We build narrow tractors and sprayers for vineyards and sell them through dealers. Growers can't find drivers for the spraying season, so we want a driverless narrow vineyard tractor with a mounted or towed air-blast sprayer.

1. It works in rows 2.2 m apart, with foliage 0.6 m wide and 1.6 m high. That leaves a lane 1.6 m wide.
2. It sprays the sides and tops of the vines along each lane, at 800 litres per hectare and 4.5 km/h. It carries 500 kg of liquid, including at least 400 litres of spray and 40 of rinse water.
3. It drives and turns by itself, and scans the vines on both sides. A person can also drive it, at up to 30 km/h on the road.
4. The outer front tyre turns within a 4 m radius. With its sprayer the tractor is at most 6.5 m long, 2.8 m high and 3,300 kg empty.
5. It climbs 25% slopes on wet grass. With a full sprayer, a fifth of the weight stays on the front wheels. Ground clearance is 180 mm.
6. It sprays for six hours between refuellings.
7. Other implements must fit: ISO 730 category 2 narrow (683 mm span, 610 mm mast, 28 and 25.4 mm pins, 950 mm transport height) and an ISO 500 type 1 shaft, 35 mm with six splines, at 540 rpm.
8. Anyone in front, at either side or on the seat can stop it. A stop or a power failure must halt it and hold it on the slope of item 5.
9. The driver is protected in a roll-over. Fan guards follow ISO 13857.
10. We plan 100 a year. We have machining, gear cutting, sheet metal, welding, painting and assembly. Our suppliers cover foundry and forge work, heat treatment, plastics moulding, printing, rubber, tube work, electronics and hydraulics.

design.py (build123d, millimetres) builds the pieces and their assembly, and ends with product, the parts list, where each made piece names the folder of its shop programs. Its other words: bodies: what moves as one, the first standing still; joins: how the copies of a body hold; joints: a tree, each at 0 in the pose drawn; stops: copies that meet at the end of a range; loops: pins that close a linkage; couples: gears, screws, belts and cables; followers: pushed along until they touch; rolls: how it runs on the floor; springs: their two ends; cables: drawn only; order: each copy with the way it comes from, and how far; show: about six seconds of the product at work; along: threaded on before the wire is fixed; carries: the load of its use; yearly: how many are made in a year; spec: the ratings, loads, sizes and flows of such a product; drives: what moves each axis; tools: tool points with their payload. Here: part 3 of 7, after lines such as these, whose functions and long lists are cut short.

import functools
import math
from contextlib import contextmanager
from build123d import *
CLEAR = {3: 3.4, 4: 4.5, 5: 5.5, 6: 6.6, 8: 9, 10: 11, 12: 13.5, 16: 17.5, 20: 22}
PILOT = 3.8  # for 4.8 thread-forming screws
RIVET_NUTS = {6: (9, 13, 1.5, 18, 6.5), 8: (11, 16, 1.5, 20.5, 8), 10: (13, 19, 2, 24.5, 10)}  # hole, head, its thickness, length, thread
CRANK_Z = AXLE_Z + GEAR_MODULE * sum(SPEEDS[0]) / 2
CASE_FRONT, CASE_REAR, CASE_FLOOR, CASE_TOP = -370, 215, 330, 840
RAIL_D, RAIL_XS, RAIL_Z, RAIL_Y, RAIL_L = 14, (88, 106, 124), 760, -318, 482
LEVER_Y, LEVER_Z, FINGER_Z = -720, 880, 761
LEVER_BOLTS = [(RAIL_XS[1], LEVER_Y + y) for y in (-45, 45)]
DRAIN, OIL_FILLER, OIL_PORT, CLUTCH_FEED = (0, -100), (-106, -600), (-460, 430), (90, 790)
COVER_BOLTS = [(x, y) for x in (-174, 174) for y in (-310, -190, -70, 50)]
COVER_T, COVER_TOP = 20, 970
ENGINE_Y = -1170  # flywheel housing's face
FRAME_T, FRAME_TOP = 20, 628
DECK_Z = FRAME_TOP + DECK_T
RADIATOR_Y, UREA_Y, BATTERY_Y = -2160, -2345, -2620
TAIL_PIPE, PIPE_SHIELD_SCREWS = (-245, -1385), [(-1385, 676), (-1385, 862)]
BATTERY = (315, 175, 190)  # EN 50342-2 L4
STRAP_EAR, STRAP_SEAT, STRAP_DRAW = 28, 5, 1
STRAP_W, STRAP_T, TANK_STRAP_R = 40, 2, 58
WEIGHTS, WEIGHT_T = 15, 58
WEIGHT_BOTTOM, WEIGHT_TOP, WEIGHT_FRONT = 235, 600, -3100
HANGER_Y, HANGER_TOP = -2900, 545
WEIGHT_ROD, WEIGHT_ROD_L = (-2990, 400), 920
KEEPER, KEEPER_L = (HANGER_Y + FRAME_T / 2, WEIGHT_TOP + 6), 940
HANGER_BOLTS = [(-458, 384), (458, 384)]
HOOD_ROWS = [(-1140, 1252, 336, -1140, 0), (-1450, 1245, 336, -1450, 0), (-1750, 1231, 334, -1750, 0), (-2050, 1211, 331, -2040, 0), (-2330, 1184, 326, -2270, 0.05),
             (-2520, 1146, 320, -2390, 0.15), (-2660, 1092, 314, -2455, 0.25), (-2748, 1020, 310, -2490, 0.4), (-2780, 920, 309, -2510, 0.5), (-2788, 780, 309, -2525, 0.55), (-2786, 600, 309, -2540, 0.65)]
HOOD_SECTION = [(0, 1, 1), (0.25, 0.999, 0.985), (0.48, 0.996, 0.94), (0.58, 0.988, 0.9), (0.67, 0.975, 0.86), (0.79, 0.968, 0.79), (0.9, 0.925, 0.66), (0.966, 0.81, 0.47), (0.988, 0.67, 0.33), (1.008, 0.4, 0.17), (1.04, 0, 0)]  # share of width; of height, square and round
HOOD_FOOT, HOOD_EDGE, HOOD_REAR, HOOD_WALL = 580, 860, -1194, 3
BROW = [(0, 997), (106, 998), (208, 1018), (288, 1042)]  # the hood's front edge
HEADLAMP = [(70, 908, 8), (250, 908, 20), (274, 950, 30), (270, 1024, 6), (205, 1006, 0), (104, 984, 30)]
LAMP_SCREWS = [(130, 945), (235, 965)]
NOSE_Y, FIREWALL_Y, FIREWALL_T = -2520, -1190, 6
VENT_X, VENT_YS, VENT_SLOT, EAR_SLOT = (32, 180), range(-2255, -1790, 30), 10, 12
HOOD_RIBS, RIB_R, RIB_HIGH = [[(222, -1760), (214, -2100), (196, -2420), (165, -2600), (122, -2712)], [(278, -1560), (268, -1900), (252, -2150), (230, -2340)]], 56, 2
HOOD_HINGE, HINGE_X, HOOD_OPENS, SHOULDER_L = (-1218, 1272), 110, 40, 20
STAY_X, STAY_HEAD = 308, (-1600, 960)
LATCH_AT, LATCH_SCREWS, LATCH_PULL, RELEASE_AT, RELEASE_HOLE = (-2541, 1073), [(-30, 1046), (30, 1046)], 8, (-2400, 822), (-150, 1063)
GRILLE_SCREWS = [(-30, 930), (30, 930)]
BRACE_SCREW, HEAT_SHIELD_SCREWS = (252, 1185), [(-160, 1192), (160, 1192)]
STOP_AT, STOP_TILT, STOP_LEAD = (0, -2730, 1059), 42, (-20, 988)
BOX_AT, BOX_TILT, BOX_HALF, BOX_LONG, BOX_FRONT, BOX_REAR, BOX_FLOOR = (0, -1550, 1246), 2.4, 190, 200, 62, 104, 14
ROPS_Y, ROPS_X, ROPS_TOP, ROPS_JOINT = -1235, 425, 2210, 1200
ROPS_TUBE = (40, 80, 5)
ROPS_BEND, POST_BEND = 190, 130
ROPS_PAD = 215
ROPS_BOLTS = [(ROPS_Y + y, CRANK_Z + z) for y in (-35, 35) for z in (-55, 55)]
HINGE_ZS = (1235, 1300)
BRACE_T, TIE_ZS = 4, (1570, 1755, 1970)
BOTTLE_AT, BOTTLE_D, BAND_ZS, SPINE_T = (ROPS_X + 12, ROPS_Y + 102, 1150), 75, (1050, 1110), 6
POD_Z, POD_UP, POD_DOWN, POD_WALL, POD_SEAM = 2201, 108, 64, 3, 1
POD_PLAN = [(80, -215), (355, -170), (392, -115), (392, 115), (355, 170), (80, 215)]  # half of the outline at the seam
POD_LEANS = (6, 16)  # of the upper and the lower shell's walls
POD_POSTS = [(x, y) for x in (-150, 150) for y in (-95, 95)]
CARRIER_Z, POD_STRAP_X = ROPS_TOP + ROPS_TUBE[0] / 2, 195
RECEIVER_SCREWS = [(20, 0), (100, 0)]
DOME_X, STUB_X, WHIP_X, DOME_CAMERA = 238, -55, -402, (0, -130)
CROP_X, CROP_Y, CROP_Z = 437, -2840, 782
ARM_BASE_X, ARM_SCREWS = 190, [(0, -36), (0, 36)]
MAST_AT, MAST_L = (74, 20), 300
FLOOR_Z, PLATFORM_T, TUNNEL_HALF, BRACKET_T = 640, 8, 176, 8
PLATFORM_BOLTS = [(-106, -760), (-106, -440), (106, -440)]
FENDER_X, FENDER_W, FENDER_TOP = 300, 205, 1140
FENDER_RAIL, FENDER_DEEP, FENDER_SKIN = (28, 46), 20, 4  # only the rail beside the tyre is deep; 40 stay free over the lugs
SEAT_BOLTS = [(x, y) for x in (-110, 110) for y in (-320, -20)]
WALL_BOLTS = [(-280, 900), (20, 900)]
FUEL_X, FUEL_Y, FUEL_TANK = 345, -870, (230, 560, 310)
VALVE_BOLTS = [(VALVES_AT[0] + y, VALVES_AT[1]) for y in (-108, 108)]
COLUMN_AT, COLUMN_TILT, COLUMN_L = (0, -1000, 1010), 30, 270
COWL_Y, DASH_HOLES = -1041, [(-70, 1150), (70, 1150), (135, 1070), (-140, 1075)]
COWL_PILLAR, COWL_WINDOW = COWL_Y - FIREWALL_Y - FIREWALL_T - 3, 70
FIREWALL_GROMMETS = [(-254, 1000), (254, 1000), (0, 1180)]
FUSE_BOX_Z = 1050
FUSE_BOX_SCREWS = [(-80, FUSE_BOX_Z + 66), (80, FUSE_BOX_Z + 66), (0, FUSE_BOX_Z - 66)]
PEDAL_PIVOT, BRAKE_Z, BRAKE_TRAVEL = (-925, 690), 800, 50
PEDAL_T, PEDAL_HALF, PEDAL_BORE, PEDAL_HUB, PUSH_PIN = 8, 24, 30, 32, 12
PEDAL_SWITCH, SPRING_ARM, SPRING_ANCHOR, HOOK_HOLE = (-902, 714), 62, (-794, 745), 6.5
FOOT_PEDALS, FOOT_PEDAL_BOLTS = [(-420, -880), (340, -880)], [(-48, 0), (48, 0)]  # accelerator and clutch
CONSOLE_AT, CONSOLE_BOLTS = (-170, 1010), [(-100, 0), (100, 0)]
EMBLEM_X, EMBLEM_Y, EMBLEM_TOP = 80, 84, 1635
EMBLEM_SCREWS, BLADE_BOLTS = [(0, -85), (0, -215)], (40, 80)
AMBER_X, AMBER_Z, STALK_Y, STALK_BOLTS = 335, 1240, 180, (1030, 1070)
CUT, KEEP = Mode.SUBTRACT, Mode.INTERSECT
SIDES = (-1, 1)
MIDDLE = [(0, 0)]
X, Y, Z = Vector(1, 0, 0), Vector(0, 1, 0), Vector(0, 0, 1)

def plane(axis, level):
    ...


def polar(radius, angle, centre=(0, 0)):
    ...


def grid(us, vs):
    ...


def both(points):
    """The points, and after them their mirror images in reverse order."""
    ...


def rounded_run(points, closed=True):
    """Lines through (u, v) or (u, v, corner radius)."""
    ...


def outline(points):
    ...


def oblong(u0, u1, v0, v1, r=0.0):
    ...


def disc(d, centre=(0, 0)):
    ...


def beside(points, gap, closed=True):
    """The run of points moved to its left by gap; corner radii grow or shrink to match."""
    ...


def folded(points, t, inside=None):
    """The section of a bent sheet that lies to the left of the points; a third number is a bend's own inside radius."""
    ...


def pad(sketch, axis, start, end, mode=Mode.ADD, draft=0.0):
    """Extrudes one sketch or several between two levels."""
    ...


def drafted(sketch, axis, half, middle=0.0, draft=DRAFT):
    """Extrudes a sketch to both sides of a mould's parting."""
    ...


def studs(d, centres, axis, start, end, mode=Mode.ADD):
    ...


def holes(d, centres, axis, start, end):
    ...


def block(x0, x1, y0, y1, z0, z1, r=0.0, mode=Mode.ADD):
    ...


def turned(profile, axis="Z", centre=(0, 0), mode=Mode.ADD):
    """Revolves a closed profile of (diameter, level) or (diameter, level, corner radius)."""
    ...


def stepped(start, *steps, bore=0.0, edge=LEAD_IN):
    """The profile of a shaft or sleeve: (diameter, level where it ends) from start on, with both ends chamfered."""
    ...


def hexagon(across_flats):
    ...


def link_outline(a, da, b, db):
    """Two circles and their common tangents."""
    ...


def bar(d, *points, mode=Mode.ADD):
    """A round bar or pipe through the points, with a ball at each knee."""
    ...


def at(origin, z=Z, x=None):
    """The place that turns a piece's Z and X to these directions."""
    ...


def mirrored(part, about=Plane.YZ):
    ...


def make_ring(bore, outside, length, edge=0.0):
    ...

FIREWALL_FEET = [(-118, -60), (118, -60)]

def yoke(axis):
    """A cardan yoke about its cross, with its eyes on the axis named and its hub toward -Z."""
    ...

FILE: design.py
def make_cardan_tube(outer):
    """Half of the telescopic shaft, with its guard tube."""
    with BuildPart() as tube:
        yoke("Y")
        if outer:
            turned([(0, -60), (50, -60), (96, -80), (96, -110), (66, -150), (66, -335), (0, -335)])
            pad(hexagon(44.2), "Z", -335, -75, CUT)
        else:
            turned([(0, -60), (50, -60), (96, -80), (96, -110), (66, -135), (0, -135)])
            pad(hexagon(44), "Z", -395, -135)
    return tube.part


# ---------------------------------------------------------------- Hood and nose
@functools.cache
def hood_body(wall):
    """The room under hood and grille, grown by wall: sections that fan forward round the nose."""
    sections = []
    for crown_y, crown_z, half, foot_y, roundness in HOOD_ROWS:
        shares = both([(a, square + roundness * (round_ - square)) for a, square, round_ in HOOD_SECTION[::-1]])
        points = [Vector(a * half, foot_y + h * (crown_y - foot_y), HOOD_FOOT + h * (crown_z - HOOD_FOOT)) for a, h in shares]
        marks = [math.copysign(abs(a) + 1.5 * (1 - h), -a) for a, h, _ in both(HOOD_SECTION[::-1])]
        sections.append(Edge.make_spline(points, parameters=marks))
    skin = Shell.make_loft([Wire([s]) for s in sections]).face()
    if wall:
        out, steps = math.copysign(wall, skin.normal_at(0.5, 0.5).Z), lambda count: [k / count for k in range(count + 1)]
        skin = Face.make_surface_from_array_of_points([[skin.position_at(u, v) + skin.normal_at(u, v) * out for u in steps(110)] for v in steps(48)], tol=0.05, min_deg=3)
    room = Solid.make_box(800, 1745, 700, Plane((-400, -2900, HOOD_FOOT + 40)))
    return min(Compound(room.split(skin, Keep.ALL)).solids(), key=lambda s: s.bounding_box().size.X)


@functools.cache
def hood_skin():
    with BuildPart() as skin:
        add(hood_body(HOOD_WALL))
        add(hood_body(0), mode=CUT)
    return skin.part


def nose_window():
    return outline(both([*BROW[:-1], (*BROW[-1], 12), (BROW[-1][0], HOOD_EDGE - 60), (0, HOOD_EDGE - 60)]))


def hood_height(x, y):
    """The point of the hood's inner face over this place, and its normal."""
    return max(hood_body(0).find_intersection_points(Axis((x, y, 0), Z)), key=lambda hit: hit[0].Z)


@functools.cache
def ribbed_hood(wall):
    """Two round ribs a side are swaged along the top, and run out at their ends."""
    with BuildPart() as body:
        add(hood_body(wall))
        for side, rib in grid(SIDES, HOOD_RIBS):
            marks = [hood_height(side * x, y) for x, y in rib]
            line = Edge.make_spline([p + n * ((RIB_HIGH if 0 < k < len(rib) - 1 else -1) - RIB_R) for k, (p, n) in enumerate(marks)])
            sweep(Plane(line @ 0, X.cross(line % 0), line % 0) * disc(2 * (RIB_R + wall)), line)
    return body.part


def vent_slots():
    return [[(side * x, y) for x in VENT_X] for side, y in grid(SIDES, VENT_YS)]


def ear_slots():
    """The hood's rear edge is notched for the hinge ears"""
    return [[(side * (HINGE_X + FIREWALL_T / 2 - 1), y) for y in (HOOD_REAR + 10, FIREWALL_Y - 42)] for side in SIDES]


def make_hood():
    with BuildPart() as hood:
        add(ribbed_hood(HOOD_WALL))
        add(ribbed_hood(0), mode=CUT)
        block(-400, 400, -2900, HOOD_REAR, HOOD_EDGE, 1400, mode=KEEP)
        pad(nose_window(), "Y", -2900, NOSE_Y + 120, CUT)
        pad([link_outline(a, wide, b, wide) for slots, wide in ((vent_slots(), VENT_SLOT), (ear_slots(), EAR_SLOT)) for a, b in slots], "Z", 1100, 1300, CUT)
        holes(14, [tuple((BOX_PLACE * Pos(*LEAD_HOLE, 0)).position)[:2]], "Z", 1100, 1300)
    return hood.part


def grille_outline():
    edge = BROW[-1][0] - 0.5
    return outline(both([*((x, z - 0.5) for x, z in BROW[:-1]), (edge, BROW[-1][1] - 1, 12), (edge, 860), (278, 730, 40), (230, DECK_Z + 9, 20), (20, DECK_Z + 6)]))


def grille_windows():
    lamps = [outline([(side * x, z, r) for x, z, r in beside(HEADLAMP, -0.5)]) for side in SIDES]
    return lamps + [oblong(side * 12, side * wide, z, z + 20, 9) for side in SIDES for z, wide in ((700, 215), (735, 235), (770, 245))] + [oblong(-88, 88, 808, 834, 9)]


def make_grille():
    with BuildPart() as grille:
        add(hood_skin())
        pad(grille_outline(), "Y", NOSE_Y - 40, -2820, KEEP)
        pad(grille_windows(), "Y", NOSE_Y - 100, -2820, CUT)
        holes(7, [STOP_LEAD], "Y", NOSE_Y - 100, -2820)
    return grille.part


def make_headlamp(side):
    with BuildPart() as lamp:
        pad(outline([(side * x, z, r) for x, z, r in HEADLAMP]), "Y", -2900, NOSE_Y - 3)
        add(Pos(0, -HOOD_WALL - 1, 0) * hood_body(0), mode=KEEP)
        holes(6, [(side * x, z) for x, z in LAMP_SCREWS], "Y", NOSE_Y - 3, NOSE_Y - 20)
    return lamp.part


def make_bonded_block(x, y, z, d, centres):
    """Follows the inside of the skin, to which it is bonded; its flat back at y[1] takes screws"""
    with BuildPart() as seat:
        block(*x, *y, *z)
        add(hood_body(0), mode=KEEP)
        holes(d, centres, "Y", y[1], y[1] - 16)
    return seat.part


def make_hood_front_block():
    """Bonded under the skin; it carries the striker and rests on the latch"""
    y, z = LATCH_AT
    with BuildPart() as seat:
        block(-22, 22, y - 36, y + 14, z, z + 100)
        add(hood_body(0), mode=KEEP)
        holes(7, [(0, y)], "Z", z, z + 16)
    return seat.part


def make_stay_block():
    """Bonded inside the hood's left flank"""
    face, (y, z) = STAY_X + SHOULDER_L / 2, STAY_HEAD
    with BuildPart() as seat:
        pad(oblong(y - 45, y + 45, z - 30, z + 30, 10), "X", face, 400)
        add(hood_body(0), mode=KEEP)
        holes(7, [STAY_HEAD], "X", face, face + 13)
    return seat.part


def make_hinge_saddle():
    """Bonded on the hood behind the control box; its knuckles turn on shoulder screws in the firewall's ears"""
    (y, z), half = HOOD_HINGE, HINGE_X - 0.5
    with BuildPart() as seat:
        block(-half, half, y - 62, y + 16, z - 40, z - 11)
        for side in SIDES:
            pad(link_outline((y - 50, z - 20), 16, HOOD_HINGE, 26), "X", side * (half - SHOULDER_L + 1), side * half)
        add(hood_body(HOOD_WALL), mode=CUT)
        holes(8.3, [HOOD_HINGE], "X", -half, half)
    return seat.part


def make_shoulder_screw():
    """Its shoulder seats on z = 0."""
    with BuildPart() as screw:
        turned(stepped(-11, (6, 0), (7.97, SHOULDER_L), (13, SHOULDER_L + 5.5), edge=0.4))
        pad(hexagon(4), "Z", SHOULDER_L + 2, SHOULDER_L + 5.5, CUT)
    return screw.part


def stay_length(opened):
    head = (Vector(STAY_HEAD) - Vector(HOOD_HINGE)).rotate(Axis.Z, -opened) + Vector(HOOD_HINGE)
    return (head - Vector(SCREEN_SCREWS[1])).length


def make_stay(tube):
    """Along X from the eye at its foot; the rod's head meets the tube's collar when the hood is open."""
    length = stay_length(0)
    collar, eye = length - 37, 0 if tube else length
    head = collar + length - stay_length(HOOD_OPENS)
    with BuildPart() as stay:
        studs(18, [(eye, 0)], "Z", 0.7 - SHOULDER_L / 2, SHOULDER_L / 2 - 0.7)
        if tube:
            turned([(0, 5), (14, 5), (14, length - 22), (8.1, length - 22), (8.1, collar), (11.1, collar), (11.1, 25), (0, 25)], "X")
        else:
            turned(stepped(head - 40, (11, head), (8, length - 5), edge=0), "X")
        holes(8.1, [(eye, 0)], "Z", -SHOULDER_L, SHOULDER_L)
    return stay.part


def make_latch_slide():
    with BuildPart() as slide:
        pad(outline([(-26, -13), (-3.2, -13), (-3.2, -11), (-7, -7), (-26, -7)]), "Y", -16, 16)
    return slide.part


def make_hood_latch():
    """About the striker's seat; the release cable draws the slide aside."""
    back = NOSE_Y - 3 - LATCH_AT[0]
    with BuildPart() as latch:
        block(-45, 45, -22, back, -38, 0)
        pad(oblong(-8, 8, -14, 10, 7), "Z", -32, 0, CUT)
        block(-26 - LATCH_PULL, -3.2, -16.1, 16.1, -13.05, -6.95, mode=CUT)
        holes(6, [(x, z - LATCH_AT[1]) for x, z in LATCH_SCREWS], "Y", back, back - 14)
    return latch.part


def make_striker():
    with BuildPart() as pin:
        turned([(0, -26), (4, -26), (14, -15), (14, -13.2), (6, -13.2), (6, -5), (12, -5), (12, 0), (6, 0), (6, 11), (0, 11)])
    return pin.part


def make_insert():
    with BuildPart() as insert:
        turned(stepped(-12, (7, 0), bore=6, edge=0))
    return insert.part


STOP_PLACE = Pos(STOP_AT) * Rot(STOP_TILT, 0, 0)
BOX_PLACE = Pos(BOX_AT) * Rot(BOX_TILT, 0, 0)
STOP_SCREWS = [(-20, -27), (20, 27)]
BOX_FEET = grid((-100, 100), (-165, 165))
BOARD_AT, BOARD, BOARD_HOLES = (0, -75), (150, 100), grid((-70, 70), (-45, 45))
BOARD_PLUGS = {"supply": (60, 8), "coils": (22, 43), "sensors": (-53, -39), "computer": (-56, 43)}  # pin 1 of each
COMPUTER_Y, COMPUTER_SCREWS = 70, grid((-128, 128), (-40, 40))
BOX_SCREWS, BOX_GROMMETS = both([(150, 32)]), both([(150, 72)])
CASE_HALVES, CASE_H, CASE_WALL, BOARD_Z = (95, 65), 44, 3, 8  # the board's own case
CASE_FEET, LID_SCREWS = [(-103, -30), (103, -30), (103, 52), (-103, 52)], grid((-88, 88), (-58, 58))
CASE_GLANDS, LEAD_HOLE = {"trunk": (1, 0, 26, 16), "stop": (1, -48, 30, 5), "computer": (-1, 28, 30, 6)}, (160, -123)  # side, place, height, cable


def saddle(place, sketch, top):
    """A seat that is bonded on the outside of the hood."""
    pad(sketch, "Z", -30, top)
    add(place.inverse() * hood_body(HOOD_WALL), mode=CUT)


def make_stop_saddle():
    with BuildPart() as seat:
        saddle(STOP_PLACE, oblong(-35, 35, -35, 35, 6), 0)
        holes(3.1, STOP_SCREWS, "Z", 0, -20)
    return seat.part


def make_box_saddle(y):
    with BuildPart() as seat:
        saddle(BOX_PLACE, oblong(-118, 118, y - 20, y + 20, 6), BOX_FLOOR)
        holes(PILOT, [p for p in BOX_FEET if p[1] == y], "Z", BOX_FLOOR, BOX_FLOOR - 12)
    return seat.part


def make_stop_station():
    with BuildPart() as station:
        pad(oblong(-34, 34, -34, 34, 5), "Z", 0, 53)
        fillet(station.edges().group_by(Axis.Z)[-1], 2)
        holes(4.5, STOP_SCREWS, "Z", 0, 4)
        holes(9, STOP_SCREWS, "Z", 4, 53)
        studs(22, [(0, 14)], "Y", -34, -52)
    return station.part


def make_stop_button():
    with BuildPart() as button:
        turned([(0, 53), (29, 53), (29, 64), (18, 64), (18, 73), (40, 73), (40, 92, 9), (0, 92)])
    return button.part


def make_box_tray():
    with BuildPart() as tray:
        pad(folded([(2 - BOX_HALF, BOX_REAR), (2 - BOX_HALF, BOX_FLOOR), (BOX_HALF - 2, BOX_FLOOR), (BOX_HALF - 2, BOX_REAR)], 2), "Y", 9 - BOX_LONG, BOX_LONG - 9)
        pad(outline([(-BOX_LONG, BOX_FRONT - 4), (BOX_LONG, BOX_REAR - 4), (BOX_LONG, 150), (-BOX_LONG, 150)]), "X", -200, 200, CUT)
        pad(folded([(2 - BOX_LONG, 44), (2 - BOX_LONG, BOX_FLOOR), (BOX_LONG - 2, BOX_FLOOR), (BOX_LONG - 2, 44)], 2), "X", -170, 170)
        holes(5.5, BOX_FEET, "Z", 0, 20)
        holes(PILOT, [(BOARD_AT[0] + x, BOARD_AT[1] + y) for x, y in CASE_FEET], "Z", 0, 20)
        holes(14, [LEAD_HOLE], "Z", 0, 20)
        holes(PILOT, [(x, y + COMPUTER_Y) for x, y in COMPUTER_SCREWS], "Z", 0, 20)
        holes(PILOT, BOX_SCREWS, "Y", -BOX_LONG, BOX_LONG)
    return tray.part


def make_box_cover():
    with BuildPart() as cover:
        pad(folded([(BOX_LONG, 0), (BOX_LONG, BOX_REAR), (-BOX_LONG, BOX_FRONT), (-BOX_LONG, 0)], 2), "X", -BOX_HALF, BOX_HALF)
        holes(5.5, BOX_SCREWS, "Y", -BOX_LONG, BOX_LONG)
        holes(32.5, BOX_GROMMETS, "Y", BOX_LONG - 3, BOX_LONG)
    return cover.part


def make_grommet():
    with BuildPart() as grommet:
        turned(stepped(-6, (33.5, 0), (40, 8), bore=26, edge=0))
    return grommet.part


def make_computer():
    with BuildPart() as computer:
        block(-138, 138, -55, 55, 0, 3)
        block(-118, 118, -65, 65, 0, 52)
        pad([oblong(x, x + 7, 40, 52) for x in range(-109, 110, 14)], "Y", -65, 65, CUT)
        holes(5.5, COMPUTER_SCREWS, "Z", 0, 3)
    return computer.part


def make_board():
    with BuildPart() as board:
        block(-BOARD[0] / 2, BOARD[0] / 2, -BOARD[1] / 2, BOARD[1] / 2, 0, 1.6)
        holes(3.2, BOARD_HOLES, "Z", 0, 1.6)
    return board.part


def make_board_case():
    a, b = CASE_HALVES
    with BuildPart() as case:
        pad(oblong(-a, a, -b, b, 7), "Z", 0, CASE_H)
        pad(oblong(-a - 15, a + 15, 3 - b, b - 3, 5), "Z", 0, CASE_WALL)
        pad(oblong(CASE_WALL - a, a - CASE_WALL, CASE_WALL - b, b - CASE_WALL, 4), "Z", CASE_WALL, CASE_H, CUT)
        studs(12, LID_SCREWS, "Z", 0, CASE_H)
        studs(6, BOARD_HOLES, "Z", 0, BOARD_Z)
        for side, y, z, d in CASE_GLANDS.values():
            studs(d + 11, [(y, z)], "X", side * a, side * (a + 18))
            holes(d, [(y, z)], "X", side * (a - CASE_WALL - 1), side * (a + 18))
        holes(4, LID_SCREWS, "Z", CASE_H - 14, CASE_H)
        holes(3, BOARD_HOLES, "Z", 1.5, BOARD_Z)
        holes(5.5, CASE_FEET, "Z", 0, CASE_WALL)
    return case.part


def make_case_lid():
    a, b = CASE_HALVES
    with BuildPart() as lid:
        pad(oblong(-a, a, -b, b, 7), "Z", CASE_H, CASE_H + 2)
        holes(CLEAR[4], LID_SCREWS, "Z", CASE_H, CASE_H + 2)
    return lid.part


def make_box_panel():
    """Bonded on the cover, against the sun."""
    with BuildPart() as panel:
        pad(oblong(14 - BOX_HALF, BOX_HALF - 14, 10 - BOX_LONG, BOX_LONG - 10, 6), "Z", 0, 2)
    return panel.part


NOSE_FEET = [(-110, NOSE_Y + 26), (110, NOSE_Y + 26)]
CLEANER_Z = 1050
SCREEN_X, SCREEN_SCREWS = 296, [(NOSE_Y + 28, 830), (FIREWALL_Y - 28, 830)]


def make_nose_plate():
    with BuildPart() as plate:
        pad(outline(both([(150, DECK_Z + 10), (150, DECK_Z + 20), (280, 770), (280, 1000, 20), (170, 1102, 30)])), "Y", NOSE_Y - 3, NOSE_Y)
        pad(folded([(NOSE_Y - 3, DECK_Z + 20), (NOSE_Y - 3, DECK_Z), (NOSE_Y + 42, DECK_Z)], 3), "X", -150, 150)
        pad(folded([(-SCREEN_X, NOSE_Y + 44), (-SCREEN_X, NOSE_Y - 3), (SCREEN_X, NOSE_Y - 3), (SCREEN_X, NOSE_Y + 44)], 3), "Z", 790, 870)
        pad(outline(both([(130, 680, 12), (225, 790, 12), (225, 860, 12)])), "Y", NOSE_Y - 3, NOSE_Y, CUT)
        holes(5.5, GRILLE_SCREWS, "Y", NOSE_Y - 3, NOSE_Y)
        holes(CLEAR[6], [*both(LAMP_SCREWS), *LATCH_SCREWS, RELEASE_HOLE], "Y", NOSE_Y - 3, NOSE_Y)
        holes(CLEAR[8], [(-85, CLEANER_Z), (85, CLEANER_Z)], "Y", NOSE_Y - 3, NOSE_Y)
        holes(CLEAR[8], NOSE_FEET, "Z", DECK_Z, DECK_Z + 3)
        holes(CLEAR[6], SCREEN_SCREWS[:1], "X", -300, 300)
    return plate.part


COLUMN_BOLTS = [(-40, 1120), (40, 1120)]
COWL_POSTS = [(-150, 1000), (150, 1000)]


def make_firewall():
    """Carries the steering column"""
    top, back = CRANK_Z + 215, FIREWALL_Y + FIREWALL_T
    with BuildPart() as wall:
        pad(outline(both([(150, top + 20), (190, top + 20, 15), (240, 800), (280, 800), (280, 1190, 30), (200, 1228, 30)])), "Y", FIREWALL_Y, back)
        pad(folded([(FIREWALL_Y - 62, top), (back, top), (back, top + 30)], FIREWALL_T), "X", -135, 135)
        for side in SIDES:
            pad(folded([(side * SCREEN_X, FIREWALL_Y - 44), (side * SCREEN_X, back), (side * 270, back)][::side], FIREWALL_T), "Z", 800, 870)
            ear = side * (HINGE_X + FIREWALL_T)
            block(side * 45, side * (HINGE_X - 16), FIREWALL_Y, back, 1220, HOOD_HINGE[1] + 12)
            pad(folded([(ear, FIREWALL_Y - 40), (ear, back), (side * 60, back)][::side], FIREWALL_T), "Z", HOOD_HINGE[1] - 11, HOOD_HINGE[1] + 12)
        holes(CLEAR[10], [(x, y + ENGINE_Y) for x, y in FIREWALL_FEET], "Z", top, top + FIREWALL_T)
        holes(6, both([BRACE_SCREW]) + COLUMN_BOLTS + COWL_POSTS + FUSE_BOX_SCREWS + HEAT_SHIELD_SCREWS, "Y", FIREWALL_Y, back)
        holes(32.5, FIREWALL_GROMMETS, "Y", FIREWALL_Y, back)
        holes(6, [SCREEN_SCREWS[1], HOOD_HINGE], "X", -300, 300)
    return wall.part


def make_heat_shield():
    """Stands between the exhaust filter and the hood, with the fan's air on both sides"""
    with BuildPart() as shield:
        pad(folded([(FIREWALL_Y, 1180), (FIREWALL_Y, 1214), (FIREWALL_Y - 250, 1214), (FIREWALL_Y - 300, 1180)], 2), "X", -215, 215)
        holes(CLEAR[6], HEAT_SHIELD_SCREWS, "Y", FIREWALL_Y, FIREWALL_Y - 2)
        holes(44, FIREWALL_GROMMETS[2:], "Y", FIREWALL_Y, FIREWALL_Y - 2)
    return shield.part


def make_pipe_shield():
    """Stands round the tail pipe, between it and the hood, the pump and the cables"""
    x, y = TAIL_PIPE
    with BuildPart() as shield:
        pad(folded([(x + 30, y + 55), (-SCREEN_X, y + 55), (-SCREEN_X, y - 55), (x + 30, y - 55)], 1.5), "Z", 655, 1150)
        holes(PILOT, PIPE_SHIELD_SCREWS, "X", -SCREEN_X, 2 - SCREEN_X)
    return shield.part


def make_fuse_box():
    with BuildPart() as box:
        pad(oblong(-95, 95, FUSE_BOX_Z - 76, FUSE_BOX_Z + 76, 8), "Y", FIREWALL_Y, FIREWALL_Y - 4)
        pad(oblong(-60, 60, FUSE_BOX_Z + 55, FUSE_BOX_Z + 76), "Y", FIREWALL_Y, FIREWALL_Y - 4, CUT)
        pad(oblong(-100, 100, FUSE_BOX_Z - 55, FUSE_BOX_Z + 55, 6), "Y", FIREWALL_Y, FIREWALL_Y - 50)
        holes(CLEAR[6], FUSE_BOX_SCREWS, "Y", FIREWALL_Y, FIREWALL_Y - 4)
    return box.part


def make_side_screen():
    with BuildPart() as screen:
        pad(outline([(NOSE_Y + 5, 790, 8), (-1760, 790, 60), (-1640, 660, 30), (-1320, 660, 20), (-1320, 800, 15), (FIREWALL_Y - 5, 800, 8), (FIREWALL_Y - 5, 880, 8), (NOSE_Y + 5, 880, 8)]), "X", -0.75, 0.75)
        pad([link_outline((y, 700), 14, (y - 40, 830), 14) for y in range(-1590, -1350, 32)], "X", -1, 1, CUT)
        holes(CLEAR[6], SCREEN_SCREWS, "X", -1, 1)
        holes(5.5, PIPE_SHIELD_SCREWS, "X", -1, 1)
        holes(12.5, [RELEASE_AT], "X", -1, 1)
    return screen.part


def make_deck():
    with BuildPart() as deck:
        pad(outline(both([(284, HANGER_Y - 60, 12), (284, -2660, 20), (165, -2500, 30), (165, -2110, 10)])), "Z", FRAME_TOP, DECK_Z)
        holes(8, NOSE_FEET + both([(124, RADIATOR_Y), (BATTERY[0] / 2 + STRAP_EAR, BATTERY_Y), (ARM_BASE_X, CROP_Y - 36), (ARM_BASE_X, CROP_Y + 36)]) + [(0, UREA_Y - 113), (0, UREA_Y + 113)], "Z", FRAME_TOP, DECK_Z)
    return deck.part


def make_strap(width, high, radius, seat=0, t=STRAP_T):
    """A hat-shaped band round a tank, the battery or a tube; its ears stand off their seat, so that the screws draw it tight."""
    half, ear = width / 2, seat + STRAP_DRAW
    with BuildPart() as strap:
        pad(folded([(-half - 42, ear), (-half, ear), (-half, high, radius), (half, high, radius), (half, ear), (half + 42, ear)], t), "Y", -STRAP_W / 2, STRAP_W / 2)
        holes(CLEAR[8], both([(half + STRAP_EAR, 0)]), "Z", ear, ear + t)
    return strap.part


# ---------------------------------------------------------------- Front weights
def make_weight_hanger():
    half = WEIGHTS * WEIGHT_T / 2
    with BuildPart() as plate:
        pad(outline(both([(half + 43, 360, 6), (half + 43, 560, 20), (half + 20, 585, 10), (half + 20, 622, 3), (half + 0.5, 622), (half + 0.5, HANGER_TOP)])), "Y", HANGER_Y, HANGER_Y + FRAME_T)
        holes(12.5, [KEEPER], "X", -half - 50, half + 50)
        holes(12, HANGER_BOLTS, "Y", HANGER_Y, HANGER_Y + FRAME_T)
    return plate.part


@functools.cache
def make_weight():
    back = HANGER_Y + FRAME_T + 0.5
    with BuildPart() as weight:
        drafted(outline([(WEIGHT_FRONT, WEIGHT_BOTTOM, 50), (HANGER_Y, WEIGHT_BOTTOM, 15), (HANGER_Y, HANGER_TOP), (back, HANGER_TOP), (back, HANGER_TOP - 25, 6), (back + 32, HANGER_TOP - 25, 10), (back + 32, WEIGHT_TOP, 20),
                         (WEIGHT_FRONT + 100, WEIGHT_TOP, 10), (WEIGHT_FRONT + 85, 565, 10), (WEIGHT_FRONT, 520, 25)]), "X", WEIGHT_T / 2, draft=3)
        for side in SIDES:
            for opening in (oblong(-3035, -2935, 478, 522, 20), disc(27, WEIGHT_ROD)):
                pad(opening, "X", side * WEIGHT_T / 2, 0, CUT, draft=4)
            pad(oblong(WEIGHT_FRONT + 60, HANGER_Y - 40, 568, 592, 6), "X", side * WEIGHT_T / 2, side * 16, CUT, draft=4)  # finger grip
    return weight.part


# ---------------------------------------------------------------- Roll bar and sensor pod
HOOP_PATH = [(-ROPS_X, ROPS_JOINT), (-ROPS_X, ROPS_TOP, ROPS_BEND), (ROPS_X, ROPS_TOP, ROPS_BEND), (ROPS_X, ROPS_JOINT)]
POST_PATH = [(ROPS_PAD + 15, CRANK_Z), (ROPS_X, CRANK_Z, POST_BEND), (ROPS_X, ROPS_JOINT - 2)]


def bent_box_tube(path):
    wide, deep, wall = ROPS_TUBE
    line = Plane.XZ * rounded_run(path, closed=False)
    outer, inner = (oblong(inset - deep / 2, deep / 2 - inset, inset - wide / 2, wide / 2 - inset, 2 * wall - inset).outer_wire() for inset in (0, wall))
    sweep(Plane(line @ 0, Y, line % 0) * Face(outer, [inner]), line)


def make_roll_bar():
    with BuildPart() as hoop:
        bent_box_tube(HOOP_PATH)
        holes(24, [(0, z) for z in HINGE_ZS], "X", -500, 500)
    return hoop.part


def make_roll_bar_post():
    with BuildPart() as post:
        bent_box_tube(POST_PATH)
    return post.part


def make_post_foot():
    with BuildPart() as foot:
        pad(oblong(-60, 60, CRANK_Z - 80, CRANK_Z + 80, 12), "X", ROPS_PAD, ROPS_PAD + 15)
        holes(CLEAR[16], [(y - ROPS_Y, z) for y, z in ROPS_BOLTS], "X", ROPS_PAD, ROPS_PAD + 15)
    return foot.part


def make_hinge_plate():
    with BuildPart() as plate:
        pad(oblong(-32, 32, ROPS_JOINT - 70, HINGE_ZS[1] + 30, 16), "X", -4, 4)
        holes(16.5, [(0, z) for z in HINGE_ZS], "X", -4, 4)
    return plate.part


def make_firewall_brace():
    """Steadies the firewall from the left joint of the roll bar; the right one is bent the other way."""
    (x, z), face, back = BRACE_SCREW, ROPS_X - ROPS_TUBE[0] / 2 - 8, FIREWALL_Y + FIREWALL_T
    top, under = HINGE_ZS[0] + 15, HINGE_ZS[0] - 15
    with BuildPart() as brace:
        pad(outline([(x - 14, z - 14, 6), (x + 30, z - 14, 10), (x + 75, under, 20), (face - 30, under), (face - 30, top), (x + 60, top, 30), (x - 14, z + 6, 6)]), "Y", back, back + BRACE_T)
        pad(folded([(face, ROPS_Y - 18), (face, back + BRACE_T), (face - 30, back + BRACE_T)], BRACE_T), "Z", under, top)
        holes(CLEAR[6], [BRACE_SCREW], "Y", back, back + BRACE_T)
        holes(16.5, [(ROPS_Y, HINGE_ZS[0])], "X", face - BRACE_T, face)
    return brace.part


def make_loom_tie():
    """Round the right leg of the roll bar and the pod's loom."""
    a, b = ROPS_TUBE[0] / 2, ROPS_TUBE[1] / 2
    hull = [(-a, -b, 10), (a - 3.6, -b, 10), (a + 26.4, 0, 11), (a - 3.6, b, 10), (-a, b, 10)]
    with BuildPart() as tie:
        pad(outline(beside(hull, -1.3)), "Z", -2.4, 2.4)
        block(-4, 4, b, b + 6, -4, 4)
        pad(outline(hull), "Z", -4, 4, CUT)
    return tie.part


def make_bottle_bracket():
    """About the foot of the bottle; its spine lies on the back of the roll bar, with a slot for each band."""
    x, y, z = ROPS_X - BOTTLE_AT[0], ROPS_Y + ROPS_TUBE[1] / 2 - BOTTLE_AT[1], BOTTLE_AT[2]
    with BuildPart() as bracket:
        block(x - 10, x + 10, y, y + 2 * SPINE_T, BAND_ZS[0] - z - 14, 0)
        for level in BAND_ZS:
            block(x - 10, x + 10, y + SPINE_T, y + SPINE_T + 1, level - z - 6.2, level - z + 6.2, mode=CUT)
        block(x - 10, x + 10, y, -BOTTLE_D / 2 + 8, -3, 170)
        studs(BOTTLE_D + 4, MIDDLE, "Z", -3, 12)
        studs(BOTTLE_D + 2, MIDDLE, "Z", 150, 170)
        holes(BOTTLE_D, MIDDLE, "Z", 0, 300)
    return bracket.part


def make_bottle_band():
    """Round the roll bar's left post and the bracket's spine."""
    a, b = ROPS_TUBE[0] / 2, ROPS_TUBE[1] / 2
    hull = lambda grow: oblong(-a - grow, a + grow, -b - grow, b + SPINE_T + grow, 10 + grow)
    with BuildPart() as band:
        pad(hull(0.7), "Z", -6, 6)
        pad(hull(0), "Z", -6, 6, CUT)
    return band.part


def make_bottle():
    with BuildPart() as bottle:
        turned([(0, 0), (BOTTLE_D, 0, 6), (BOTTLE_D, 272, 24), (0, 272)])
    return bottle.part


def make_bottle_valve():
    with BuildPart() as valve:
        studs(26, MIDDLE, "Z", 272, 322)
        bar(14, (0, 0, 300), (42, 0, 300))
        pad([link_outline((5, 324), 14, (-76, 340), 8), link_outline((-12, 305), 14, (-62, 240), 8)], "Y", -9, 9)
    return valve.part


WHIP_AT = (WHIP_X, ROPS_Y + 165, 2080)

def make_whip_bracket():
    with BuildPart() as plate:
        pad(outline([(-22, -125), (6, -125), (6, -45, 20), (16, -20, 20), (16, 18, 12), (-22, 18, 12)]), "Z", -BRACKET_T, 0)
        holes(12.5, MIDDLE, "Z", -BRACKET_T, 0)
    return plate.part


def pod_facet(k, lean, share=0.5, rise=0.0):
    """A place on the outside of facet k, share along it and rise above the seam; a negative lean gives the lower shell."""
    plan = both(POD_PLAN)
    a, b = Vector(plan[k - 1]), Vector(plan[k])
    run = (b - a).normalized()
    out, tilt = run.cross(Z), math.radians(lean)
    return Plane(a + (b - a) * share + Z * rise - out * (rise * math.tan(tilt)), run, out * math.cos(tilt) + Z * math.sin(tilt))


POD_LAMPS = [pod_facet(k, POD_LEANS[0], share, rise) for k, share, rise in ((0, 0.5, 37), (1, 0.68, 37), (11, 0.32, 37), (3, 0.5, 24), (9, 0.5, 24))]
POD_SCREWS = [pod_facet(k, POD_LEANS[0], share, 52) for k, share in ((1, 0.44), (11, 0.56))]
POD_BARS = [pod_facet(k, -POD_LEANS[1], 0.5, -32) for k in (1, 11)]
POD_CAMERAS = [pod_facet(k, -POD_LEANS[1], 0.5, -34) for k in range(0, 12, 2)]


@functools.cache
def pod_body(upper, inset, edge=9):
    high, lean = (POD_UP, POD_LEANS[0]) if upper else (-POD_DOWN, -POD_LEANS[1])
    with BuildPart() as body:
        block(-450, 450, -300, 300, -math.copysign(20, high), high - math.copysign(edge, high))
        for k in range(12):
            split(bisect_by=pod_facet(k, lean).offset(-edge), keep=Keep.BOTTOM)
            if upper:
                shoulder = pod_facet(k, lean, rise=68 if k in (2, 3, 4, 8, 9, 10) else 87)
                split(bisect_by=Plane(shoulder.origin, z_dir=pod_facet(k, 56).z_dir).offset(-edge), keep=Keep.BOTTOM)
        offset(amount=edge - inset, kind=Kind.ARC)
    return body.part


def facet_holes(d, places, spacing=0):
    for place in places:
        for x in {-spacing / 2, spacing / 2}:
            bar(d, place.from_local_coords((x, 0, 1)), place.from_local_coords((x, 0, -POD_WALL - 1)), mode=CUT)


def make_pod_top():
    with BuildPart() as shell:
        add(pod_body(True, 0))
        add(pod_body(True, POD_WALL), mode=CUT)
        split(bisect_by=plane("Z", POD_SEAM / 2))
        holes(CLEAR[6], POD_POSTS, "Z", POD_UP - 5, POD_UP)
        holes(12.5, [(-DOME_X, 0), (DOME_X, 0), (STUB_X, 0)], "Z", POD_UP - 5, POD_UP)
        facet_holes(CLEAR[5], POD_LAMPS, 64)
        facet_holes(CLEAR[5], POD_SCREWS)
        facet_holes(9, POD_LAMPS)
    return shell.part


def pod_notches():
    return [oblong(side * 335, side * 430, -44, 78, 10) for side in SIDES]


def make_pod_bottom():
    with BuildPart() as shell:
        add(pod_body(False, 0))
        add(pod_body(False, POD_WALL), mode=CUT)
        split(bisect_by=plane("Z", -POD_SEAM / 2), keep=Keep.BOTTOM)
        pad(pod_notches(), "Z", -POD_DOWN, 0, CUT)
        holes(CLEAR[6], POD_POSTS, "Z", -POD_DOWN, 5 - POD_DOWN)
        holes(12.5, [DOME_CAMERA], "Z", -POD_DOWN, 5 - POD_DOWN)
        facet_holes(CLEAR[5], POD_BARS, 154)
        facet_holes(9, POD_BARS)
        facet_holes(16.5, POD_CAMERAS)
    return shell.part


def make_pod_carrier():
    with BuildPart() as plate:
        pad(oblong(-230, 230, -115, 115, 15), "Z", 0, 6)
        holes(CLEAR[8], grid((-POD_STRAP_X, POD_STRAP_X), [side * (ROPS_TUBE[1] / 2 + STRAP_EAR) for side in SIDES]), "Z", 0, 6)
        holes(CLEAR[6], POD_POSTS, "Z", 0, 6)
        holes(6, RECEIVER_SCREWS, "Z", 0, 6)
    return plate.part


def make_pillar(length, stud):
    with BuildPart() as pillar:
        pad(hexagon(13), "Z", 0, length)
        holes(6, MIDDLE, "Z", length - 16, length)
        studs(6, MIDDLE, "Z", 0, -stud) if stud else holes(6, MIDDLE, "Z", 0, 16)
    return pillar.part


def make_module():
    with BuildPart() as module:
        block(-48, 48, -20, 20, 0, 4)
        block(-31, 31, -50, 50, 0, 36, 3)
        holes(CLEAR[6], [(-40, 0), (40, 0)], "Z", 0, 4)
    return module.part


def make_studded(profile):
    """A round bought device on an M12 stud."""
    with BuildPart() as device:
        turned([(0, -16), (12, -16), (12, 0), *profile])
    return device.part


def make_camera():
    with BuildPart() as camera:
        turned([(0, -34), (16, -34), (16, 0), (27, 0), (24, 5), (15, 5), (13, 2), (0, 3)])
    return camera.part


def make_lamp_bezel(long, high, lenses):
    with BuildPart() as bezel:
        pad(oblong(-long / 2, long / 2, -high / 2, high / 2, 14), "Z", 0, 6)
        pad(oblong(15 - long / 2, long / 2 - 15, 1 - high / 2, high / 2 - 1, 5), "Z", 6, 10 if lenses == 1 else 22)
        holes(CLEAR[5], [(8 - long / 2, 0), (long / 2 - 8, 0)], "Z", 0, 6)
        for k in range(lenses * (lenses > 1)):
            turned([(0, 15), (8, 15), (19, 22), (0, 22)], centre=(22 * (k - (lenses - 1) / 2), 0), mode=CUT)
    return bezel.part


def make_lamp_lens():
    with BuildPart() as lens:
        pad(oblong(-24, 24, -13, 13, 4), "Z", 10, 14, draft=15)
    return lens.part


# ---------------------------------------------------------------- Crop cameras
def make_ball_arm():
    reach, high = CROP_X + 18 - ARM_BASE_X, CROP_Z - DECK_Z
    with BuildPart() as arm:
        for x, z0, z1 in ((0, 0, 6), (reach, high - 8, high)):
            pad(link_outline((x, -24), 56, (x, 24), 56), "Z", z0, z1)
            holes(CLEAR[8], [(x, -36), (x, 36)], "Z", z0, z1)
        turned([(0, -24), (56, -24, 16), (56, 60), (48, 130), (56, reach - 50), (56, reach + 26, 18), (0, reach + 26)], "X", (0, 68))
        pad(outline([(-20, 68), (-20, 118, 16), (40, 122, 20), (130, 88), (130, 68)]), "Y", -20, 20)
        bar(28, (0, 0, 5), (0, 0, 60))
        bar(28, (reach, 0, 75), (reach, 0, high - 5))
        turned([(0, -48), (20, -48), (20, -40), (44, -40), (44, -28), (16, -28), (16, 0), (0, 0)], "Y", (128, 68))
    return arm.part


def make_crop_camera():
    with BuildPart() as case:
        pad(outline(both([(76, 0, 6), (102, 36, 8), (102, 200, 16)])), "Y", -80, 80)
        pad(outline([(-55, 0), (55, 0), (80, 30, 8), (80, 145, 8), (52, 200, 6), (-52, 200, 6), (-80, 145, 8), (-80, 30, 8)]), "X", -110, 110, KEEP)
        pad(link_outline((-46, 178), 18, (46, 178), 18), "Y", -80, 80, CUT)
        pad(oblong(-50, 50, 40, 126, 8), "Y", -80, -76, CUT)
        holes(8, grid((-18, 18), (-36, 36)), "Z", 0, 16)
        holes(12, both([MAST_AT]), "Z", 200, 180)
        for side in SIDES:
            holes(40, [(-36, 95), (36, 95)], "X", side * 102, side * 97)
    return case.part


def make_crop_panel(sockets):
    with BuildPart() as panel:
        pad(oblong(-49, 49, 41, 125, 7), "Y", -79, -76)
        if sockets:
            studs(18, [(-24, 104), (24, 98), (-24, 64), (24, 64)], "Y", -79, -92)
    return panel.part


def make_mast():
    with BuildPart() as mast:
        turned(stepped(0, (20, MAST_L)))
        holes(12, MIDDLE, "Z", 0, 24)
        holes(12, MIDDLE, "Z", MAST_L - 24, MAST_L)
    return mast.part


# ---------------------------------------------------------------- Operator's station
FUEL_STRAPS = [FUEL_Y - 130, FUEL_Y + 170]
ACTUATOR_BOLTS = [(-760, BRAKE_Z - 55), (-560, BRAKE_Z - 55)]
FILLER = (0, -205)
CABLE_ARM, ABUTMENT_Y, ABUTMENT_BOLTS, SHEATHS = 35, -850, [(-812, 709), (-791, 709)], [(-212, 701), (-212, 717)]
PEDAL_LEAN = math.degrees(math.atan2(BRAKE_TRAVEL / 2, BRAKE_Z - PEDAL_PIVOT[1]))  # back when released, and as far forward when applied
PUSH_PIN_Y = PEDAL_PIVOT[0] + BRAKE_TRAVEL / 2 + (PEDAL_HALF + PUSH_PIN / 2) / math.cos(math.radians(PEDAL_LEAN))
PEDAL_PLACE = Pos(-TUNNEL_HALF - PLATFORM_T, *PEDAL_PIVOT) * Rot(-PEDAL_LEAN, 0, 0)
SPRING_ENDS = ((PEDAL_PLACE * Pos(-PEDAL_T / 2, PEDAL_HALF - 6, SPRING_ARM)).position, Vector(-TUNNEL_HALF - PLATFORM_T / 2, *SPRING_ANCHOR))


def make_platform():
    with BuildPart() as floor:
        pad(folded([(-510, FLOOR_Z), (-TUNNEL_HALF, FLOOR_Z), (-TUNNEL_HALF, CASE_TOP), (TUNNEL_HALF, CASE_TOP), (TUNNEL_HALF, FLOOR_Z), (510, FLOOR_Z)], PLATFORM_T), "Y", -1140, -410)
        pad(outline([(-1200, 675), (-1000, 675), (-950, 730), (-800, 730), (-800, 900), (-1200, 900)]), "X", -300, 300, CUT)
        pad(outline([(-600, 600), (-400, 600), (-400, 690), (-600, 690)]), "X", -600, 600, CUT)
        holes(CLEAR[10], PLATFORM_BOLTS + LEVER_BOLTS, "Z", CASE_TOP, CASE_TOP + PLATFORM_T)
        holes(40, [(RAIL_XS[1], LEVER_Y), OIL_FILLER], "Z", CASE_TOP, CASE_TOP + PLATFORM_T)
        holes(8, both(grid([FUEL_X + side * (FUEL_TANK[0] / 2 + STRAP_EAR) for side in SIDES], FUEL_STRAPS)), "Z", FLOOR_Z, FLOOR_Z + PLATFORM_T)
        holes(84, both([(FUEL_X, FUEL_Y + FILLER[1])]), "Z", FLOOR_Z, FLOOR_Z + PLATFORM_T)
        holes(8, ACTUATOR_BOLTS + ABUTMENT_BOLTS, "X", -300, -100)
        holes(CLEAR[16], [PEDAL_PIVOT], "X", -300, -100)
        holes(12, [PEDAL_SWITCH], "X", -300, -100)
        holes(HOOK_HOLE, [SPRING_ANCHOR], "X", -300, -100)
        holes(8, [(x + u, y + v) for x, y in FOOT_PEDALS for u, v in FOOT_PEDAL_BOLTS], "Z", FLOOR_Z, FLOOR_Z + PLATFORM_T)
        holes(8, VALVE_BOLTS, "X", 100, 300)
    return floor.part


def make_pedal():
    """The actuator's pin only pushes on its rear edge, so the foot can always take it further; the tread faces the driver."""
    with BuildPart() as pedal:
        pad(outline([(-PEDAL_HALF, -PEDAL_HALF, 23), (PEDAL_HALF, -PEDAL_HALF, 23), (PEDAL_HALF, 230), (-PEDAL_HALF, 230, 20)]), "X", -PEDAL_T, 0)
        pad(folded([(0, 0), (0, 52), (-150, 52)], PEDAL_T), "Z", 160, 230)
        holes(PEDAL_BORE + 0.3, MIDDLE, "X", -PEDAL_T, 0)
        holes(8, [(0, CABLE_ARM)], "X", -PEDAL_T, 0)
        holes(HOOK_HOLE, [(PEDAL_HALF - 6, SPRING_ARM)], "X", -PEDAL_T, 0)
    return pedal.part


def make_pedal_hub():
    return make_ring(PEDAL_BORE + 0.15, 42, PEDAL_HUB, 0.5)


def make_pedal_spring():
    """Along Z from hook to hook; the coils are drawn as a tube"""
    length = (SPRING_ENDS[1] - SPRING_ENDS[0]).length
    with BuildPart() as spring:
        turned(stepped(13, (14, length - 13), bore=10.8, edge=0))
        for z in (8, length - 8):
            with Locations(Pos(0, 0, z) * Rot(90, 0, 0)):
                Torus(7, 0.8)
    return spring.part


def make_foot_pedal(treadle):
    """Its sprung treadle is drawn at rest."""
    with BuildPart() as pedal:
        if treadle:
            pad(link_outline((60, 18), 24, (-85, 140), 12), "X", -35, 35)
            block(-15, 15, 40, 80, 0, 32, mode=CUT)
        else:
            pad(oblong(-60, 60, -30, 75, 10), "Z", 0, 5)
            block(-15, 15, 44, 74, 5, 30)
            block(-28, 28, -30, 10, 5, 38, 0)
            holes(CLEAR[8], FOOT_PEDAL_BOLTS, "Z", 0, 5)
    return pedal.part


def make_console():
    """Stands out along +X from the right fender wall: levers for throttle and hitch, and four switches."""
    with BuildPart() as console:
        pad(oblong(-112, 112, -20, 20, 8), "X", 0, 4)
        pad(oblong(-86, 86, -45, 45, 8), "X", 0, 56)
        holes(CLEAR[8], CONSOLE_BOLTS, "X", 0, 4)
        for y in (-64, -28):
            turned([(0, 45), (26, 45), (10, 65), (10, 110), (26, 114), (26, 140, 9), (0, 140)], "Z", (34, y))
        studs(17, [(32, y) for y in range(4, 70, 21)], "Z", 45, 57)
    return console.part


def make_shuttle_lever():
    with BuildPart() as lever:
        add(make_studded([(44, 0), (40, 30, 5), (0, 30)]))
        bar(10, (0, 0, 18), (62, 0, 70))
        bar(22, (56, 0, 65), (88, 0, 92))
    return lever.part


def make_cable_abutment():
    """The sheaths of both brake cables bear on it."""
    wall = -TUNNEL_HALF - PLATFORM_T
    with BuildPart() as angle:
        pad(folded([(wall - 56, ABUTMENT_Y), (wall, ABUTMENT_Y), (wall, ABUTMENT_Y + 70)], BRACKET_T), "Z", 690, 728)
        holes(CLEAR[8], ABUTMENT_BOLTS, "X", wall, wall - BRACKET_T)
        holes(CLEAR[6], SHEATHS, "Y", ABUTMENT_Y, ABUTMENT_Y + BRACKET_T)
    return angle.part


def make_brake_actuator():
    with BuildPart() as actuator:
        block(-6, 0, -780, -540, -70, 20)
        turned([(20.1, -800), (70, -800, 6), (70, -600), (44, -600), (44, -480), (0, -480), (0, -700), (20.1, -700)], "Y", (-38, 0))
        studs(40, [(-38, -540)], "Z", 10, 70)
        holes(CLEAR[8], [(y, z - BRAKE_Z) for y, z in ACTUATOR_BOLTS], "X", -6, 0)
    return actuator.part


def make_brake_rod():
    with BuildPart() as rod:
        studs(20, [(-38, 0)], "Y", PUSH_PIN_Y - 12, -700)
        studs(PUSH_PIN, [(PUSH_PIN_Y, 0)], "X", -38, -0.5)
    return rod.part


def make_seat_deck():
    top = CASE_TOP + COVER_T
    with BuildPart() as deck:
        pad(folded([(4 - FENDER_X, top + 70), (4 - FENDER_X, top), (FENDER_X - 4, top), (FENDER_X - 4, top + 70)], 4), "Y", -350, EMBLEM_Y - 16)
        pad(folded([(0, top), (EMBLEM_Y, top), (EMBLEM_Y, top + 100)], 4), "X", EMBLEM_X - 90, EMBLEM_X + 90)
        holes(CLEAR[10], COVER_BOLTS + SEAT_BOLTS, "Z", top, top + 4)
        holes(CLEAR[8], WALL_BOLTS, "X", -FENDER_X, FENDER_X)
        holes(CLEAR[8], [(EMBLEM_X, top + z) for z in BLADE_BOLTS], "Y", EMBLEM_Y - 4, EMBLEM_Y)
    return deck.part


FENDER_LINE = [(-515, 890), (-400, 1050, 300), (-220, FENDER_TOP, 300), (250, FENDER_TOP, 300), (500, 945)]


@functools.cache
def fender_body(inset):
    """An L section, swept over the wheel."""
    (rail_w, rail_deep), corners = FENDER_RAIL, [Vector(p[:2]) for p in FENDER_LINE]
    first, last = (tuple(a + (b - a).normalized() * inset)[:2] for a, b in (corners[:2], corners[:-3:-1]))
    path = plane("X", 0) * rounded_run([first, *FENDER_LINE[1:-1], last], closed=False)
    section = [(0, 0, 9), (0, -rail_deep, 9), (rail_w, -rail_deep, 9), (rail_w, -FENDER_DEEP, 6), (FENDER_W, -FENDER_DEEP, 9), (FENDER_W, 0, 9)]
    with BuildPart() as body:
        sweep(Plane(path @ 0, X, -(path % 0)) * outline(beside(section, inset)), path)
        fillet([e for end in (0, 1) for e in body.edges() if all(abs((e @ t - path @ end).dot(path % end)) < 0.01 for t in (0, 1))], 8 - inset)
    return body.part


def fender_screws():
    line = beside(FENDER_LINE, -23, closed=False)
    return [tuple(a + share * (b - a) for a, b in zip(line[k][:2], line[k + 1][:2])) for k, share in ((0, 0.3), (1, 0.5), (2, 0.5), (3, 0.55))]


def rear_stop_place(side):
    """On the rear slope of a fender, about the fender's inner face."""
    a, b = (Vector(side * 110, *p[:2]) for p in FENDER_LINE[-2:])
    return at(a + (b - a) * 0.75, X.cross(b - a), (a - b) * side)


def fender_mould(side, inset):
    return fender_body(inset) if side > 0 else mirrored(fender_body(inset))


def make_fender(side):
    with BuildPart() as fender:
        add(fender_mould(side, 0))
        add(fender_mould(side, FENDER_SKIN), mode=CUT)
        holes(RIVET_NUTS[6][0], fender_screws(), "X", 0, side * 2 * FENDER_SKIN)
        for place in seats(STOP_SCREWS, "Z", 0, place=rear_stop_place(side)):
            bar(3.1, place.position, place.position - up(place, 2 * FENDER_SKIN), mode=CUT)
    return fender.part


def make_fender_wall():
    with BuildPart() as wall:
        pad(outline([*beside(FENDER_LINE, -10, closed=False), (380, 800, 40), (-200, 670, 60)]), "X", -2, 2)
        holes(CLEAR[6], fender_screws(), "X", -2, 2)
        holes(CLEAR[8], WALL_BOLTS, "X", -2, 2)
        holes(CLEAR[8], grid([STALK_Y], STALK_BOLTS) + [(CONSOLE_AT[0] + y, CONSOLE_AT[1] + z) for y, z in CONSOLE_BOLTS], "X", -2, 2)
    return wall.part


def make_lamp_stalk():
    with BuildPart() as stalk:
        pad(folded([(FENDER_X - 4, 1010), (FENDER_X - 4, AMBER_Z - 54), (AMBER_X + 24, AMBER_Z - 54)], 6), "Y", -20, 20)
        holes(CLEAR[8], grid([0], STALK_BOLTS), "X", 280, FENDER_X)
        holes(12.5, [(AMBER_X, 0)], "Z", 1100, AMBER_Z)
    return stalk.part


def make_amber_lamp():
    with BuildPart() as lamp:
        turned(stepped(-16, (12, 0), (24, 12), edge=0))
        turned([(0, -26), (86, -20, 10), (86, 20, 10), (0, 26)], "Y", (0, 48))
    return lamp.part


def make_seat():
    with BuildPart() as seat:
        block(-130, 130, -335, -5, 0, 6)
        block(-90, 90, -290, -50, 0, 90)
        block(-215, 215, -440, -40, 80, 170, 38)
        with Locations(Pos(0, -55, 140) * Rot(-9, 0, 0)):
            block(-195, 195, -35, 45, 0, 335, 36)
        for side in SIDES:
            block(side * 170, side * 228, -400, -60, 120, 200, 26)
        holes(CLEAR[10], SEAT_BOLTS, "Z", 0, 6)
    return seat.part


COLUMN_PLACE = Pos(COLUMN_AT) * Rot(-COLUMN_TILT, 0, 0)


def make_column_bracket():
    back, (y, z) = FIREWALL_Y + FIREWALL_T, COLUMN_AT[1:]
    knee = polar(-70, -COLUMN_TILT, (y, z))
    with BuildPart() as bracket:
        pad(folded([polar(50, -COLUMN_TILT, (y, z)), knee, (back + BRACKET_T, knee[1]), (back + BRACKET_T, 1145)], BRACKET_T), "X", -70, 70)
        holes(CLEAR[6], COLUMN_BOLTS, "Y", back, back + BRACKET_T)
        for d, x in ((72, 0), (8, -52), (8, 52)):
            bar(d, (COLUMN_PLACE * Pos(x, 0, 1)).position, (COLUMN_PLACE * Pos(x, 0, -BRACKET_T - 1)).position, mode=CUT)
    return bracket.part


def make_steering_column():
    with BuildPart() as column:
        turned([(0, -85), (70, -85), (70, 8), (50, 30), (50, COLUMN_L - 50), (20.1, COLUMN_L - 50), (20.1, COLUMN_L - 130), (0, COLUMN_L - 130)])
        pad(oblong(-64, 64, -38, 38, 20), "Z", 0, 8)
        holes(CLEAR[8], [(-52, 0), (52, 0)], "Z", 0, 8)
    return column.part


def make_steering_wheel():
    with BuildPart() as wheel:
        turned([(0, COLUMN_L - 129.9), (20, COLUMN_L - 129.9), (20, COLUMN_L - 49), (60, COLUMN_L - 49), (90, COLUMN_L - 12, 8), (0, COLUMN_L - 10)])
        turned([(304, COLUMN_L - 14, 13), (360, COLUMN_L - 14, 13), (360, COLUMN_L + 14, 13), (304, COLUMN_L + 14, 13)])
        for angle in (30, 150, 270):
            bar(16, (*polar(20, angle), COLUMN_L - 28), (*polar(163, angle), COLUMN_L - 1))
    return wheel.part


@functools.cache
def cowl_body(inset):
    with BuildPart() as body:
        pad(oblong(inset - 228, 228 - inset, 930 + inset, 1250 - inset, 70 - inset), "Y", FIREWALL_Y - 15, COWL_Y - inset, draft=5)
        fillet(body.edges().group_by(Axis.Y)[-1], 28 - inset)
    return body.part


def cowl_window():
    return oblong(-78, 78, 900, 1060, 12)


def make_dash_cowl():
    with BuildPart() as cowl:
        add(cowl_body(0))
        add(cowl_body(3), mode=CUT)
        block(-300, 300, FIREWALL_Y + FIREWALL_T + 2, COWL_Y, 900, 1300, mode=KEEP)
        pad(cowl_window(), "Y", COWL_Y - COWL_WINDOW, COWL_Y, CUT)
        holes(CLEAR[6], COWL_POSTS, "Y", COWL_Y - 4, COWL_Y)
        holes(12.5, DASH_HOLES, "Y", COWL_Y - 4, COWL_Y)
    return cowl.part


def make_emblem():
    with BuildPart() as plate:  # ASABE S276 slow-moving-vehicle emblem
        pad(outline(both([(50, 0, 4), (175, -217, 4), (122, -310, 4)])), "Y", 0, 2)
        holes(CLEAR[6], EMBLEM_SCREWS, "Y", 0, 2)
    return plate.part


def make_emblem_blade():
    foot = CASE_TOP + COVER_T - EMBLEM_TOP
    with BuildPart() as blade:
        pad(oblong(-20, 20, foot + 20, -72, 5), "Y", 0, BRACKET_T)
        holes(6, EMBLEM_SCREWS, "Y", 0, BRACKET_T)
        holes(8, [(0, foot + z) for z in BLADE_BOLTS], "Y", 0, BRACKET_T)
    return blade.part


# ---------------------------------------------------------------- Tanks
TANK_DRAINS, TANK_JET = both([(190, -260)]), (130, 95)
